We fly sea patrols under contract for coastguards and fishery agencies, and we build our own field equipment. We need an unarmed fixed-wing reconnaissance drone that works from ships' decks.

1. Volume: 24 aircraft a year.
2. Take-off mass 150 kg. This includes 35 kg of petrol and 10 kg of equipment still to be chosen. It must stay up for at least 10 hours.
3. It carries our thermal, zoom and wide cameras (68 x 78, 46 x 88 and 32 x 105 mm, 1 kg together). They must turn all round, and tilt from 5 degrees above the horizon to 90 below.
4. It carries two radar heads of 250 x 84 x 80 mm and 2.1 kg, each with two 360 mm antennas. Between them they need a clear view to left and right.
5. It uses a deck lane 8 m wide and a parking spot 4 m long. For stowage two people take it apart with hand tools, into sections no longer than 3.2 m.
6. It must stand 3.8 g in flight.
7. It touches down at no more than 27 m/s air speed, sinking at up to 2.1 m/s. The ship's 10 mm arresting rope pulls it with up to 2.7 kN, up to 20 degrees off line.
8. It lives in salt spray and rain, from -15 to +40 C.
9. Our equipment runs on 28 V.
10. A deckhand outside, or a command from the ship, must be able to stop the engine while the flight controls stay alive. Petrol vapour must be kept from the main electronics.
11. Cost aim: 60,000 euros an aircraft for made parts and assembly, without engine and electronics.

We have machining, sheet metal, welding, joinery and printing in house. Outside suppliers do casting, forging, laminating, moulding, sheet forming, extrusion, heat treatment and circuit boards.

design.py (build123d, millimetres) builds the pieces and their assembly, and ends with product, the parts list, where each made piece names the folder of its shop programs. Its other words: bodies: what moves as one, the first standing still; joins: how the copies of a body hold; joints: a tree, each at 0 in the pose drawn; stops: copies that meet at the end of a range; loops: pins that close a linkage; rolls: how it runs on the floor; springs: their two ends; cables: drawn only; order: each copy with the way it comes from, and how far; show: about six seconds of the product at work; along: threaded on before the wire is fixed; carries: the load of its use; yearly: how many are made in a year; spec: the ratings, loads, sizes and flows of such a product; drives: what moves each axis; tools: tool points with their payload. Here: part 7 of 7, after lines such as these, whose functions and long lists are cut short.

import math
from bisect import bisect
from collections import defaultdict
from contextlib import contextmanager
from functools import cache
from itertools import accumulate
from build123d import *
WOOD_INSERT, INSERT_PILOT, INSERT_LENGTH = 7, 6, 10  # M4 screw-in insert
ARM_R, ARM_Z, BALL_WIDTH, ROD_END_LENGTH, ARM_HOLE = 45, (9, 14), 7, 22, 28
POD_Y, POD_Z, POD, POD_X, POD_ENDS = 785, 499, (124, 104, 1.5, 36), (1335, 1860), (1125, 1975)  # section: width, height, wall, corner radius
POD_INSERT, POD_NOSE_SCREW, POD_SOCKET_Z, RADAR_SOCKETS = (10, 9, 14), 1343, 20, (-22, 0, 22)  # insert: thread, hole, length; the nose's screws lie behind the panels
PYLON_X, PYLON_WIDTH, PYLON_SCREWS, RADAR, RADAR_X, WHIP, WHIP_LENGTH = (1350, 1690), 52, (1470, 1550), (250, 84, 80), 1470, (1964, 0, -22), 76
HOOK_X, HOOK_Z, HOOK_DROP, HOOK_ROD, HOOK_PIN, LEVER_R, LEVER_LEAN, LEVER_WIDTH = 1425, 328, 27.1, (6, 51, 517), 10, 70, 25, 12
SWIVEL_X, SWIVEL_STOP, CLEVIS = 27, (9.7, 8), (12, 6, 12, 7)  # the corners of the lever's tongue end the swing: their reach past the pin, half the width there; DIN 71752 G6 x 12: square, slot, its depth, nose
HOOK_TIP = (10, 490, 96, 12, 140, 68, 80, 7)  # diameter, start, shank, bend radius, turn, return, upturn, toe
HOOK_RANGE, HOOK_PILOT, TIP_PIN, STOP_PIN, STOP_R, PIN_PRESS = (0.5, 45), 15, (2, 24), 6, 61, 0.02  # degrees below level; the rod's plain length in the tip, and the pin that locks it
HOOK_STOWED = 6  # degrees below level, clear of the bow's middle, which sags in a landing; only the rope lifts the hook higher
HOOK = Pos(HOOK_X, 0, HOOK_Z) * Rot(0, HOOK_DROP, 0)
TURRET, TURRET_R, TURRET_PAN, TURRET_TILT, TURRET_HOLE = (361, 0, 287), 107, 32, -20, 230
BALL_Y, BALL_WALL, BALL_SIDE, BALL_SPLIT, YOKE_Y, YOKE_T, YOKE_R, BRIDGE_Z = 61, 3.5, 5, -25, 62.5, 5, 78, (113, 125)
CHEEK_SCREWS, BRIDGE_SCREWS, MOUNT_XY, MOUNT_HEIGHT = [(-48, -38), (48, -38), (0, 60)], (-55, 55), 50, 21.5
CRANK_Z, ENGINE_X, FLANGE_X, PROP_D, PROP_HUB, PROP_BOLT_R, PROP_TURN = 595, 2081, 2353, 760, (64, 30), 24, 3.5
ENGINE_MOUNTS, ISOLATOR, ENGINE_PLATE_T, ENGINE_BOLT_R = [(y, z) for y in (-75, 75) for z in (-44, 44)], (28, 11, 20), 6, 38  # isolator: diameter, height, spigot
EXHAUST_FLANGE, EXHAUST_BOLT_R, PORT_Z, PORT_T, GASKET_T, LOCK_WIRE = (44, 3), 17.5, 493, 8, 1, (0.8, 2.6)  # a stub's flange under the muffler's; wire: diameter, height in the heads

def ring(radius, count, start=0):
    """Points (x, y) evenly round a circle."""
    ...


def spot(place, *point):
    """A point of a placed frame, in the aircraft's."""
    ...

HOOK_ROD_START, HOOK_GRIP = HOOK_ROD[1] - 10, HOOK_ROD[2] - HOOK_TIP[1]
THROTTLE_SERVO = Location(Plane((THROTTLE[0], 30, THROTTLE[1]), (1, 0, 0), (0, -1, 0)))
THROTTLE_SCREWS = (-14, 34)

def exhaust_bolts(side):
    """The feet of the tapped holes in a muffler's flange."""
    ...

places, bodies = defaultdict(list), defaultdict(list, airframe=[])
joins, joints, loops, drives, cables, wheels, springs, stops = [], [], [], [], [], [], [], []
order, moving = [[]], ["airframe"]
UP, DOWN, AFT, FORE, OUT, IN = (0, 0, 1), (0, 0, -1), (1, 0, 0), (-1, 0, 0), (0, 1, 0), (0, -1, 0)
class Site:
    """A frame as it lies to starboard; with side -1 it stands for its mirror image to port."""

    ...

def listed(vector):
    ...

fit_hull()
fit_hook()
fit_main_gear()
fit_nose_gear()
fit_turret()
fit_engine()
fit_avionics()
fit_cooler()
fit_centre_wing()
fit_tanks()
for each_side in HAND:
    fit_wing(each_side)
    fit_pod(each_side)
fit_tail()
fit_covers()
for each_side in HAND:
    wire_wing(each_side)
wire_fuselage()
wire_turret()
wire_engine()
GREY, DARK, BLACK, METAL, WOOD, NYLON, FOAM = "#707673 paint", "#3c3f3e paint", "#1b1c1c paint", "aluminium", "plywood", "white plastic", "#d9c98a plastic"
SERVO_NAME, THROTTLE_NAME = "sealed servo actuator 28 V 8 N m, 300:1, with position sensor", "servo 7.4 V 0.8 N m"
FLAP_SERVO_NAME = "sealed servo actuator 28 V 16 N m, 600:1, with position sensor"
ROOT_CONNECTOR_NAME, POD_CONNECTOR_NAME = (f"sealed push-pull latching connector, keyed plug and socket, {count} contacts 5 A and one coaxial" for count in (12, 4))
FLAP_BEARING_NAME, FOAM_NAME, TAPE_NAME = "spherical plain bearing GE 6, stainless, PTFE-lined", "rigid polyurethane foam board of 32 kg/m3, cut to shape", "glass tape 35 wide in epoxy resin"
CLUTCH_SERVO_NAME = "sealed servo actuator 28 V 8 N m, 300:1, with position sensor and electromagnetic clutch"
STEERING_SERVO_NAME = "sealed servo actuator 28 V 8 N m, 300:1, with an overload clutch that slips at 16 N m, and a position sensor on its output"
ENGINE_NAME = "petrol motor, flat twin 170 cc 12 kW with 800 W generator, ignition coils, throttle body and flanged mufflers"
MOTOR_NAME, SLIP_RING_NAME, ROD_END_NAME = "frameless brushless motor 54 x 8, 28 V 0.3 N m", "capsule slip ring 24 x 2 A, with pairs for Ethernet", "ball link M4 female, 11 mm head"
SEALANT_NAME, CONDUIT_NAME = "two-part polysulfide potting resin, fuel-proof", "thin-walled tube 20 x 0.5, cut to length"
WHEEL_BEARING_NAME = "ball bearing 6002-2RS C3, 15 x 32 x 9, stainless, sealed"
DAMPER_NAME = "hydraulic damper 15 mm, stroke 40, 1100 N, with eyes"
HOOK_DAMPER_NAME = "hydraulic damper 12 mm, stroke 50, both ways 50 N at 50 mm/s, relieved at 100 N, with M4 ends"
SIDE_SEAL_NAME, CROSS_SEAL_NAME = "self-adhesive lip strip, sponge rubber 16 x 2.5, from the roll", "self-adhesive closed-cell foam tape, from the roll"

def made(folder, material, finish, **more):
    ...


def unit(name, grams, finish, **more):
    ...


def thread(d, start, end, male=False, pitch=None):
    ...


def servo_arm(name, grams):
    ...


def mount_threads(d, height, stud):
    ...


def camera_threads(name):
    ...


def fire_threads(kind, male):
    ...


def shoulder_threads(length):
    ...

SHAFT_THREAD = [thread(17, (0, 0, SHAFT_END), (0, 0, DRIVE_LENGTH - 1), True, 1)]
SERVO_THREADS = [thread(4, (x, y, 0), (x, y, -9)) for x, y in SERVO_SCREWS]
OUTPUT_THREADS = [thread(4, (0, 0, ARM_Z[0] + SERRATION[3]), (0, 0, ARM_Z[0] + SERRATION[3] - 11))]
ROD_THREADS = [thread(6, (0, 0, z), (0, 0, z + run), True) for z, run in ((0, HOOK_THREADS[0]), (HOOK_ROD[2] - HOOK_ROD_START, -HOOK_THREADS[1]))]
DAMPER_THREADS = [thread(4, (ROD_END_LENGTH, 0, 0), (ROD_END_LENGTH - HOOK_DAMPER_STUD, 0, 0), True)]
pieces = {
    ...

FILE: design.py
    "Right ruddervator lower skin": made("right_ruddervator_lower_skin", "PC", GREY),
    "Right wing tip": made("right_wing_tip", "PA12", GREY),
    "Right trailing fillet": made("right_trailing_fillet", "PA12", GREY),
    "Right tail root": made("right_tail_root", "PA12", GREY),
    "Right tail tip": made("right_tail_tip", "PA12", GREY),
    "Right pod tail": made("right_pod_tail", "PA12", GREY),
    "Right pylon": made("right_pylon", "PA12", GREY),
    "Left cowl": made("left_cowl", "aluminium 5052-H32", GREY),
    "Cowl former": made("cowl_former", "aluminium 5052-H32", GREY),
    "Left stub lower skin": made("left_stub_lower_skin", "PC", GREY),
    "Left stub upper skin": made("left_stub_upper_skin", "PC", GREY),
    "Left stub tape": unit(TAPE_NAME, 5, NYLON, material="fabric"),
    "Left boom socket": made("left_boom_socket", "PA12", GREY),
    "Left wing upper skin": made("left_wing_upper_skin", "PC", GREY),
    "Left flap upper skin": made("left_flap_upper_skin", "PC", GREY),
    "Left aileron upper skin": made("left_aileron_upper_skin", "PC", GREY),
    "Left ruddervator upper skin": made("left_ruddervator_upper_skin", "PC", GREY),
    "Left wing lower skin": made("left_wing_lower_skin", "PC", GREY),
    "Left flap lower skin": made("left_flap_lower_skin", "PC", GREY),
    "Left aileron lower skin": made("left_aileron_lower_skin", "PC", GREY),
    "Left ruddervator lower skin": made("left_ruddervator_lower_skin", "PC", GREY),
    "Left wing tip": made("left_wing_tip", "PA12", GREY),
    "Left trailing fillet": made("left_trailing_fillet", "PA12", GREY),
    "Left tail root": made("left_tail_root", "PA12", GREY),
    "Left tail tip": made("left_tail_tip", "PA12", GREY),
    "Left pod tail": made("left_pod_tail", "PA12", GREY),
    "Left pylon": made("left_pylon", "PA12", GREY),
    "Tail skin": made("tail_skin", "PC", GREY),
    "Tail spar": made("tail_spar", "aluminium 7075-T6", METAL),
    "Tail rib": made("tail_rib", "plywood", WOOD),
    "Tail servo rib": made("tail_servo_rib", "plywood", WOOD),
    "Tail apex": made("tail_apex", "PA12", GREY),
    "Pod tube": made("pod_tube", "aluminium 6061-T6", GREY),
    "Pod nose": made("pod_nose", "PA12", GREY),
    "Pod rail": made("pod_rail", "aluminium 6061-T6", GREY),
    "Pod panel": made("pod_panel", "ABS", BLACK),
    "Wheel": made("wheel", "aluminium 6061-T6", BLACK),
    "Tyre": made("tyre", "rubber", "black rubber"),
    "Bearing spacer": made("bearing_spacer", "aluminium 6061-T6", METAL),
    "Main axle spacer": made("main_axle_spacer", "aluminium 6061-T6", METAL),
    "Nose axle spacer": made("nose_axle_spacer", "aluminium 6061-T6", METAL),
    "Axle": made("axle", "stainless steel 420", "stainless steel"),
    "Bow": made("bow", "alloy steel 42CrMo4", GREY),
    "Strut": made("strut", "stainless steel 420", "stainless steel"),
    "Nose leg": made("nose_leg", "aluminium 7075-T6", DARK),
    "Collar": made("collar", "aluminium 6061-T6", METAL),
    "Spring seat": made("spring_seat", "aluminium 6061-T6", METAL),
    "Nose block": made("nose_block", "aluminium 6061-T6", METAL),
    "Steering plate": made("steering_plate", "aluminium 6061-T6", METAL),
    "Steering arm": made("steering_arm", "aluminium 6061-T6", METAL),
    "Tall keel plate": made("tall_keel_plate", "aluminium 7075-T6", METAL),
    "Low keel plate": made("low_keel_plate", "aluminium 7075-T6", METAL),
    "Hook lever": made("hook_lever", "aluminium 7075-T6", METAL),
    "Hook rod": made("hook_rod", "alloy steel 42CrMo4", "zinc steel", threads=ROD_THREADS),
    "Hook tip": made("hook_tip", "alloy steel 42CrMo4", DARK, threads=[thread(6, (HOOK_PILOT, 0, 0), (HOOK_GRIP + 2, 0, 0))]),
    "Blister": made("blister", "PA12", GREY),
    "Drive housing": made("drive_housing", "aluminium 6061-T6", METAL),
    "Drive cap": made("drive_cap", "aluminium 6061-T6", METAL),
    "Drive shaft": made("drive_shaft", "stainless steel 316", "stainless steel", threads=SHAFT_THREAD),
    "Idler pin": made("idler_pin", "stainless steel 316", "stainless steel"),
    "Idler housing": made("idler_housing", "aluminium 6061-T6", METAL),
    "Slip ring bracket": made("slip_ring_bracket", "PA12", NYLON),
    "Pan plate": made("pan_plate", "aluminium 6061-T6", METAL),
    "Bridge": made("bridge", "aluminium 6061-T6", METAL),
    "Drive side plate": made("drive_side_plate", "aluminium 6061-T6", METAL),
    "Idler side plate": made("idler_side_plate", "aluminium 6061-T6", METAL),
    "Cheek": made("cheek", "PA12", GREY),
    "Cheek gasket": made("cheek_gasket", "foam", "black rubber"),
    "Front ball shell": made("front_ball_shell", "PA12", GREY),
    "Rear ball shell": made("rear_ball_shell", "PA12", GREY),
    "Ball gasket": made("ball_gasket", "rubber EPDM", "black rubber"),
    "Camera plate": made("camera_plate", "aluminium 6061-T6", METAL),
    "Exhaust stub": made("exhaust_stub", "stainless steel 316", "stainless steel"),
    "Exhaust flange": made("exhaust_flange", "stainless steel 316", "stainless steel"),
    "Engine plate": made("engine_plate", "aluminium 6061-T6", METAL),
    "Heat shield": made("heat_shield", "stainless steel 316", "stainless steel"),
    "Standoff": made("standoff", "aluminium 7075-T6", METAL),
    "Pressure plate": made("pressure_plate", "aluminium 6061-T6", METAL),
    "Right outer wing upper skin": made("right_outer_wing_upper_skin", "PC", GREY),
    "Right tail upper skin": made("right_tail_upper_skin", "PC", GREY),
    "Right flap servo cover": made("right_flap_servo_cover", "PA12", GREY),
    "Right aileron servo cover": made("right_aileron_servo_cover", "PA12", GREY),
    "Right tail servo cover": made("right_tail_servo_cover", "PA12", GREY),
    "Left outer wing upper skin": made("left_outer_wing_upper_skin", "PC", GREY),
    "Left tail upper skin": made("left_tail_upper_skin", "PC", GREY),
    "Left flap servo cover": made("left_flap_servo_cover", "PA12", GREY),
    "Left aileron servo cover": made("left_aileron_servo_cover", "PA12", GREY),
    "Left tail servo cover": made("left_tail_servo_cover", "PA12", GREY),
    "Flap cleat 1": made("flap_cleat_1", "PA12", NYLON),
    "Flap cleat 2": made("flap_cleat_2", "PA12", NYLON),
    "Aileron cleat 1": made("aileron_cleat_1", "PA12", NYLON),
    "Aileron cleat 2": made("aileron_cleat_2", "PA12", NYLON),
    "Tail cleat 1": made("tail_cleat_1", "PA12", NYLON),
    "Boom bung": made("boom_bung", "PA12", NYLON),
    "Chock": made("chock", "plywood", WOOD),
    "Tank pad": made("tank_pad", "plywood", WOOD),
    "Cold plate": made("cold_plate", "aluminium 6061-T6", METAL),
    "Heat sink": made("heat_sink", "aluminium 6063-T6", METAL),
    "Plate cleat": made("plate_cleat", "plywood", WOOD),
    "Trim weight": made("trim_weight", "stainless steel 316", "stainless steel"),
    "Balance weight": made("balance_weight", "stainless steel 316", "stainless steel"),
    "Power board": made("power_board", "FR4", "green plastic"),
    "Servo": unit(SERVO_NAME, 560, BLACK, threads=SERVO_THREADS),
    "Servo output": unit(SERVO_NAME, 15, "stainless steel", threads=OUTPUT_THREADS),
    "Flap servo": unit(FLAP_SERVO_NAME, 620, BLACK, threads=SERVO_THREADS),
    "Flap servo output": unit(FLAP_SERVO_NAME, 15, "stainless steel", threads=OUTPUT_THREADS),
    "Clutch servo": unit(CLUTCH_SERVO_NAME, 600, BLACK, threads=SERVO_THREADS),
    "Clutch servo output": unit(CLUTCH_SERVO_NAME, 15, "stainless steel", threads=OUTPUT_THREADS),
    "Steering servo": unit(STEERING_SERVO_NAME, 590, BLACK, threads=SERVO_THREADS),
    "Steering servo output": unit(STEERING_SERVO_NAME, 15, "stainless steel", threads=OUTPUT_THREADS),
    "Root plug": unit(ROOT_CONNECTOR_NAME, 12, BLACK),
    "Root socket": unit(ROOT_CONNECTOR_NAME, 10, BLACK),
    "Pod plug": unit(POD_CONNECTOR_NAME, 6, BLACK),
    "Pod socket": unit(POD_CONNECTOR_NAME, 5, BLACK),
    "Radar antenna": unit("slotted waveguide antenna WR-42, 360 long", 40, GREY),
    "Spring pin 10": unit("spring pin ISO 8752 2 x 10", 0.2, "stainless steel", material="stainless spring steel 301"),
    "Spring pin 30": unit("spring pin ISO 8752 5 x 30", 3, "stainless steel", material="stainless spring steel 301"),
    "Spring pin 32": unit("spring pin ISO 8752 5 x 32", 3, "stainless steel", material="stainless spring steel 301"),
    "Shoulder screw 12": unit("shoulder screw ISO 7379 6 x 12, M5", 6, "stainless steel", material="stainless steel 316", threads=shoulder_threads(12)),
    "Shoulder screw 20": unit("shoulder screw ISO 7379 6 x 20, M5", 8, "stainless steel", material="stainless steel 316", threads=shoulder_threads(20)),
    "Wide washer M6": unit("washer ISO 7093 M6", 2.8, "stainless steel", material="stainless steel 316"),
    "Wide washer M8": unit("washer ISO 7093 M8", 6.2, "stainless steel", material="stainless steel 316"),
    "Servo arm": servo_arm("Servo arm", 9),
    "Aileron servo arm": servo_arm("Aileron servo arm", 8),
    "Tail servo arm": servo_arm("Tail servo arm", 7),
    "Rod end": unit(ROD_END_NAME, 4, "stainless steel", material="stainless steel 316", threads=[thread(4, (ROD_END_LENGTH, 0, 0), (ROD_END_LENGTH - 12, 0, 0))]),
    "Rod end ball": unit(ROD_END_NAME, 2, "stainless steel", material="stainless steel 316"),
    "Bearing 6002 outer ring": unit(WHEEL_BEARING_NAME, 20, "stainless steel", material="stainless steel 420"),
    "Bearing 6002 inner ring": unit(WHEEL_BEARING_NAME, 10, "stainless steel", material="stainless steel 420"),
    "Hinge bush": unit("polymer plain bush 4 x 6 x 6", 0.1, "dark grey plastic", material="acetal (POM)"),
    "Flap bearing": unit(FLAP_BEARING_NAME, 2.5, "stainless steel", material="stainless steel 420"),
    "Flap bearing ball": unit(FLAP_BEARING_NAME, 1.5, "stainless steel", material="stainless steel 420"),
    "Strut bush": unit("flanged polymer plain bush 20 x 24 x 28", 7, "dark grey plastic", material="acetal (POM)"),
    "Leg bush": unit("PTFE-lined bronze plain bush 20 x 23 x 15", 13, "bronze", material="phosphor bronze"),
    "Lip seal 20": unit("lip seal 20 x 26 x 4", 2, "black rubber", material="rubber NBR"),
    "Lip seal 40": unit("lip seal 40 x 47 x 4", 4, "black rubber", material="rubber NBR"),
    "Wood insert": unit("screw-in insert for wood M4 x 10", 2, "brass", material="brass C360", threads=[thread(4, (0, 0, 0), (0, 0, -INSERT_LENGTH)), thread(WOOD_INSERT, (0, 0, 0), (0, 0, -INSERT_LENGTH), True, -1.75)]),
    "Pylon insert": unit("self-cutting insert M6 x 10 x 14", 4.5, "brass", material="brass C360", threads=[thread(6, (0, 0, 0), (0, 0, -POD_INSERT[2])), thread(POD_INSERT[0], (0, 0, 0), (0, 0, -POD_INSERT[2]), True, -1.5)]),
    "Hook spring": unit("extension spring 2 x 10 x 122, 6.5 N/mm, with hooks", 30, "stainless steel", material="stainless spring steel 301"),
    "Hook damper": unit(HOOK_DAMPER_NAME, 35, BLACK, threads=DAMPER_THREADS),
    "Hook damper rod": unit(HOOK_DAMPER_NAME, 13, "stainless steel", threads=DAMPER_THREADS),
    "Damper spacer": unit("stainless spacer 10 x 4.3 x 13", 6.5, "stainless steel", material="stainless steel 316"),
    "Clevis": unit("clevis DIN 71752 G6 x 12", 15, "stainless steel", material="stainless steel 303", threads=[thread(6, (HOOK_ROD[1] - SWIVEL_X, 0, 0), (CLEVIS[2], 0, 0))]),
    "Leg spring": unit("compression spring 3.2 x 16.5 x 137, 17.6 N/mm, zinc-flake coated", 70, "zinc steel", material="spring steel"),
    "Damper": unit(DAMPER_NAME, 55, BLACK),
    "Damper rod": unit(DAMPER_NAME, 20, "stainless steel"),
    "Stator": unit(MOTOR_NAME, 70, "copper"),
    "Rotor": unit(MOTOR_NAME, 40, "blackened steel"),
    "Encoder ring": unit("magnetic ring 33 x 19.6 for an absolute encoder", 5, BLACK),
    "Encoder head": unit("absolute encoder read head 5 V, 19 bit", 1, "green plastic"),
    "Shaft nut": unit("slotted locknut M17 x 1", 9, "stainless steel", material="stainless steel 304", threads=[thread(17, (0, 0, 0), (0, 0, 4), pitch=1)]),
    "Slip ring": unit(SLIP_RING_NAME, 10, BLACK),
    "Slip ring rotor": unit(SLIP_RING_NAME, 4, BLACK),
    "Turret mount": unit("vibration mount 20 x 21.5, M5 stud and M5 socket", 18, "black rubber", threads=mount_threads(5, MOUNT_HEIGHT, YOKE_T)),
    "Engine mount": unit("half of a centre-bonded vibration mount 28 x 11, with steel sleeve for M8", 14, "black rubber"),
    "Thermal camera": unit("cooled thermal camera 28 V 12 W", 620, BLACK, threads=camera_threads("thermal")),
    "Zoom camera": unit("day camera with 30 x zoom 28 V 4 W", 260, BLACK, threads=camera_threads("zoom")),
    "Wide camera": unit("wide camera with the gyros of the ball 28 V 2 W", 90, BLACK, threads=camera_threads("wide")),
    "Large window": unit("germanium dome window 76", 48, "#17191b paint", material="glass"),
    "Medium window": unit("coated glass dome window 54", 12, "#17191b paint", material="glass"),
    "Small window": unit("coated glass dome window 32", 4, "#17191b paint", material="glass"),
    "Engine": unit(ENGINE_NAME, 7000, METAL, threads=[thread(6, (0, y, z), (12, y, z)) for y, z in ring(ENGINE_BOLT_R, 4, 45)] + [thread(3, spot(THROTTLE_SERVO, x, 0, 0), spot(THROTTLE_SERVO, x, 0, 8)) for x in THROTTLE_SCREWS] + [thread(4, p, p + Vector(0, 0, PORT_T)) for side in (1, -1) for p in exhaust_bolts(side)]),
    "Plug cap": unit("spark plug cap, right-angled, with its lead", 25, "black rubber"),
    "Crankshaft": unit(ENGINE_NAME, 650, "stainless steel", threads=[thread(6, (x, y, 0), (x, y, -12)) for x, y in ring(PROP_BOLT_R, 6)]),
    "Throttle valve": unit(ENGINE_NAME, 14, "brass"),
    "Throttle servo": unit(THROTTLE_NAME, 60, BLACK),
    "Throttle servo output": unit(THROTTLE_NAME, 4, METAL),
    "Propeller": unit("carbon pusher propeller 30 x 14 inch, two blades", 380, BLACK),
    "Exhaust gasket": unit("annealed copper exhaust gasket 23 x 44 x 1, three holes", 9, "copper", material="copper"),
    "Drilled screw": unit("socket cap screw M4 x 10, its head drilled for lock wire", 1.7, "stainless steel", material="stainless steel 316", threads=[thread(4, (0, 0, 0), (0, 0, -10), True)]),
    "Lock wire": unit("stainless lock wire 0.8", 0.5, "stainless steel", material="stainless steel 304"),
    "Battery": unit("lithium battery 25.9 V 19 Ah with protection, charger, thermistor, 40 A fuse and remote on-off, in a case", 3400, BLACK),
    "Autopilot": unit("autopilot with inertial units 28 V 6 W", 420, BLACK),
    "Radio": unit("data radio 28 V 30 W, 20 Mbit/s, with Ethernet", 300, BLACK),
    "Video computer": unit("video computer 28 V 20 W with encoder and Ethernet switch", 340, BLACK),
    "Altimeter": unit("radar altimeter 28 V 5 W", 160, BLACK),
    "Satellite antenna": unit("satellite receiver with antenna and compass 5 V 1 W", 60, BLACK),
    "Axis driver": unit("brushless axis driver 28 V 4 A with encoder input", 25, BLACK),
    "Air data unit": unit("air data unit 5 V 1 W with pitot and static ports", 60, BLACK),
    "Probe": unit("pitot-static probe 12 x 180, drained, with self-regulating heater 28 V 25 W", 70, "stainless steel"),
    "Rectifier": unit("generator rectifier and regulator 28 V 800 W", 480, BLACK),
    "Fuel pump": unit("ignition-protected fuel pump 28 V 25 W with air-trap header, filter and regulator", 420, BLACK),
    "Fuel selector": unit("ignition-protected latching selector valve for two fuel tanks 28 V 3 W", 190, BLACK),
    "Engine controller": unit("engine controller 28 V 40 W for the engine's own ignition coils, with two level inputs, a valve output and a servo output of 7.4 V", 290, BLACK),
    "Board spacer": unit("nylon spacer 6 x 3.2 x 8", 0.2, "white plastic", material="PA6"),
    "Switch": unit("sealed locking toggle switch 28 V 5 A", 6, "stainless steel", threads=[thread(6, (0, 0, 5), (0, 0, -3), True, 0.75)]),
    "Radar": unit("side-looking radar head 28 V 40 W", 2100, BLACK, threads=[thread(5, (x, 0, POD[1] / 2 - POD[2]), (x, 0, POD[1] / 2 - POD[2] - 10)) for x in PYLON_SCREWS]),
    "Whip aerial": unit("whip aerial 900 MHz", 8, DARK),
    "Filler": unit("filler neck 38 x 80 with expanding seal, locking cap, weighted pick-up and level probe 5 V", 170, METAL),
    "Filler collar": unit("sealing collar 38 x 50 x 20", 17, "black rubber", material="rubber NBR"),
    "Vent valve": unit("weld-on float vent valve for a 16 mm hole, fill-limiting and roll-over, with a relief at 0.1 bar", 12, BLACK, material="HDPE"),
    "Loom grommet": unit("cable grommet 30 x 24", 4, "black rubber", material="rubber NBR"),
    "Right loom seal": unit(SEALANT_NAME, 7, DARK, material="resin"),
    "Left loom seal": unit(SEALANT_NAME, 7, DARK, material="resin"),
    "Shaft seal": unit(SEALANT_NAME, 2, DARK, material="resin"),
    "Cable bush": unit("insulating sleeving 8 x 0.4, cut to length", 1, BLACK, material="PVC"),
    "Firewall gland": unit("fireproof cable gland M25 x 1.5, stainless, with a silicone insert for three cables", 75, "stainless steel", threads=fire_threads("gland", True)),
    "Gland nut": unit("locknut M25 x 1.5", 15, "stainless steel", material="stainless steel 316", threads=fire_threads("gland", False)),
    "Firewall union": unit("bulkhead fuel union M12 x 1.5, with crimped ends for 5 mm hose", 36, "stainless steel", material="stainless steel 316", threads=fire_threads("union", True)),
    "Union nut": unit("locknut M12 x 1.5", 8, "stainless steel", material="stainless steel 316", threads=fire_threads("union", False)),
    "Wall grommet": unit("cable grommet 16 x 12", 1, "black rubber", material="rubber"),
    "Lead grommet": unit("cable grommet 7 x 5", 0.1, "black rubber", material="rubber"),
    "Strap": unit("webbing strap 25 with hook and loop", 35, "black fabric", material="fabric", flexible=True),
    "Right front seal": unit(SIDE_SEAL_NAME, 22, "black rubber", material="rubber EPDM"),
    "Right rear seal": unit(SIDE_SEAL_NAME, 22, "black rubber", material="rubber EPDM"),
    "Left front seal": unit(SIDE_SEAL_NAME, 22, "black rubber", material="rubber EPDM"),
    "Left rear seal": unit(SIDE_SEAL_NAME, 22, "black rubber", material="rubber EPDM"),
    "Nose seal": unit(CROSS_SEAL_NAME, 3, "black rubber", material="foam"),
    "Tank seal": unit(CROSS_SEAL_NAME, 11, "black rubber", material="foam"),
    "Fire seal": unit(CROSS_SEAL_NAME, 5, "black rubber", material="foam"),
    "Sink seal": unit("self-adhesive closed-cell foam strip 13 x 5, from the roll", 7, "black rubber", material="foam"),
    "Right wing core 1": unit(FOAM_NAME, 118, FOAM, material="rigid polyurethane"),
    "Right wing core 2": unit(FOAM_NAME, 50, FOAM, material="rigid polyurethane"),
    "Right wing core 3": unit(FOAM_NAME, 195, FOAM, material="rigid polyurethane"),
    "Right wing core 4": unit(FOAM_NAME, 130, FOAM, material="rigid polyurethane"),
    "Right wing core 5": unit(FOAM_NAME, 167, FOAM, material="rigid polyurethane"),
    "Right wing core 6": unit(FOAM_NAME, 153, FOAM, material="rigid polyurethane"),
    "Right wing core 7": unit(FOAM_NAME, 111, FOAM, material="rigid polyurethane"),
    "Right wing core 8": unit(FOAM_NAME, 101, FOAM, material="rigid polyurethane"),
    "Right wing core 9": unit(FOAM_NAME, 55, FOAM, material="rigid polyurethane"),
    "Right wing core 10": unit(FOAM_NAME, 72, FOAM, material="rigid polyurethane"),
    "Right wing core 11": unit(FOAM_NAME, 72, FOAM, material="rigid polyurethane"),
    "Right flap core 1": unit(FOAM_NAME, 62, FOAM, material="rigid polyurethane"),
    "Right flap core 2": unit(FOAM_NAME, 56, FOAM, material="rigid polyurethane"),
    "Right flap core 3": unit(FOAM_NAME, 18, FOAM, material="rigid polyurethane"),
    "Right aileron core 1": unit(FOAM_NAME, 27, FOAM, material="rigid polyurethane"),
    "Right aileron core 2": unit(FOAM_NAME, 21, FOAM, material="rigid polyurethane"),
    "Right ruddervator core 1": unit(FOAM_NAME, 14, FOAM, material="rigid polyurethane"),
    "Right ruddervator core 2": unit(FOAM_NAME, 7, FOAM, material="rigid polyurethane"),
    "Right wing tape": unit(TAPE_NAME, 60, NYLON, material="fabric"),
    "Right tail tape": unit(TAPE_NAME, 9, NYLON, material="fabric"),
    "Left wing core 1": unit(FOAM_NAME, 118, FOAM, material="rigid polyurethane"),
    "Left wing core 2": unit(FOAM_NAME, 50, FOAM, material="rigid polyurethane"),
    "Left wing core 3": unit(FOAM_NAME, 195, FOAM, material="rigid polyurethane"),
    "Left wing core 4": unit(FOAM_NAME, 130, FOAM, material="rigid polyurethane"),
    "Left wing core 5": unit(FOAM_NAME, 167, FOAM, material="rigid polyurethane"),
    "Left wing core 6": unit(FOAM_NAME, 153, FOAM, material="rigid polyurethane"),
    "Left wing core 7": unit(FOAM_NAME, 111, FOAM, material="rigid polyurethane"),
    "Left wing core 8": unit(FOAM_NAME, 101, FOAM, material="rigid polyurethane"),
    "Left wing core 9": unit(FOAM_NAME, 55, FOAM, material="rigid polyurethane"),
    "Left wing core 10": unit(FOAM_NAME, 72, FOAM, material="rigid polyurethane"),
    "Left wing core 11": unit(FOAM_NAME, 72, FOAM, material="rigid polyurethane"),
    "Left flap core 1": unit(FOAM_NAME, 62, FOAM, material="rigid polyurethane"),
    "Left flap core 2": unit(FOAM_NAME, 56, FOAM, material="rigid polyurethane"),
    "Left flap core 3": unit(FOAM_NAME, 18, FOAM, material="rigid polyurethane"),
    "Left aileron core 1": unit(FOAM_NAME, 27, FOAM, material="rigid polyurethane"),
    "Left aileron core 2": unit(FOAM_NAME, 21, FOAM, material="rigid polyurethane"),
    "Left ruddervator core 1": unit(FOAM_NAME, 14, FOAM, material="rigid polyurethane"),
    "Left ruddervator core 2": unit(FOAM_NAME, 7, FOAM, material="rigid polyurethane"),
    "Left wing tape": unit(TAPE_NAME, 60, NYLON, material="fabric"),
    "Left tail tape": unit(TAPE_NAME, 9, NYLON, material="fabric"),
    "Inner conduit": unit(CONDUIT_NAME, 22, NYLON, material="PVC"),
    "Outer conduit": unit(CONDUIT_NAME, 51, NYLON, material="PVC"),
}
pieces.update({name: {"bought": " ".join(name.upper().replace("X", "x").split()[:2])} for name in places if name not in pieces})

product = {
    "name": "Shipborne twin-boom reconnaissance drone",
    "yearly": 24,
    "pieces": pieces,
    "bodies": dict(bodies),
    "joins": joins,
    "joints": sorted(joints, key=lambda joint: joint["on"] != "airframe"),
    "stops": stops,
    "loops": loops,
    "springs": springs,
    "drives": drives,
    "tools": [{"on": "Camera plate-1", "at": list(TURRET), "payload_kg": 0}],
    "rolls": {"along": list(FORE), "wheels": wheels},
    "order": order[0],
    # Rails. 28 V, 29 A from the generator through the rectifier, backed by the battery (40 A), which the master switch turns on; both end on the power board, which fuses each branch:
    #   eight servos, 3 A peak each on 5 A, with their own drivers and position sensors: one cable each; wings, tail and pods plug in at their roots
    #   pan motor, 2 A peak on 3 A; tilt motor and cameras, 2.7 A peak on 5 A, through four rings of the slip ring; each motor and its encoder have an axis driver
    #   radars 1.5 A each, radio 1.1 A, probe heater 0.9 A, video computer 0.7 A, autopilot 0.5 A; the autopilot gives 5 V to air data unit and satellite receivers, and reads the altimeter
    # 28 V switched, 2.5 A, from the board's relay: fuel pump and engine controller, which drives ignition and throttle servo (7.4 V), reads the crank sensor and both level probes,
    #   and sets the selector to the fuller tank.
    # Control: no bus is shared. Each servo, the engine controller and the radio have a twisted pair of their own to the autopilot, terminated in the units at both ends.
    # Video: cameras (Ethernet through the slip ring) and radars (a pair each, 100 Mbit/s) reach the video computer, which commands the axis drivers and has its own Ethernet cable to the radio.
    # The stop switch and the autopilot's stop output lie in series with the relay's coil: either one stops the engine, and the controls stay alive.
    "cables": cables,
    "show": [
        {"move": {"throttle": 40, "propeller": 720, "steering": 20, "nose stroke": 2.6, "pan": -70, "tilt": 35}, "seconds": 1.5},
        {"move": {"propeller": 1800, "steering": 0, "nose stroke": 0, "right aileron": 20, "left aileron": -20, "right ruddervator": 22, "left ruddervator": -22, "pan": 60, "hook": HOOK_STOWED - HOOK_DROP}, "seconds": 1.5},
        {"move": {"propeller": 2880, "right aileron": -20, "left aileron": 20, "right ruddervator": -22, "left ruddervator": 22, "pan": -30, "tilt": 75, "roll": 600}, "seconds": 1.5},
        {"move": {"throttle": 5, "propeller": 3600, "right aileron": 0, "left aileron": 0, "right ruddervator": -15, "left ruddervator": -15, "right flap": 35, "left flap": 35, "hook": 1.5, "tilt": -10, "roll": 1200}, "seconds": 1.5},
    ],
    "carries": [{"on": ["Tank-1", "Tank-2"], "newtons": 1330}],  # the fuel at 3.8 g
    "spec": {
        "size": [3560, 7000, None],
        "grams": 105000,  # an estimate: 150 kg at take-off, less 35 kg of fuel and 10 kg of further payload
        "volts": 28,
        "loads": [{"on": "Hook tip-1", "newtons": 2700, "way": listed(Site(HOOK).way(*AFT)), "at": listed(spot(HOOK, HOOK_TIP[1] + HOOK_TIP[2] + HOOK_TIP[3], 0, -HOOK_TIP[3]))}],
    },
}
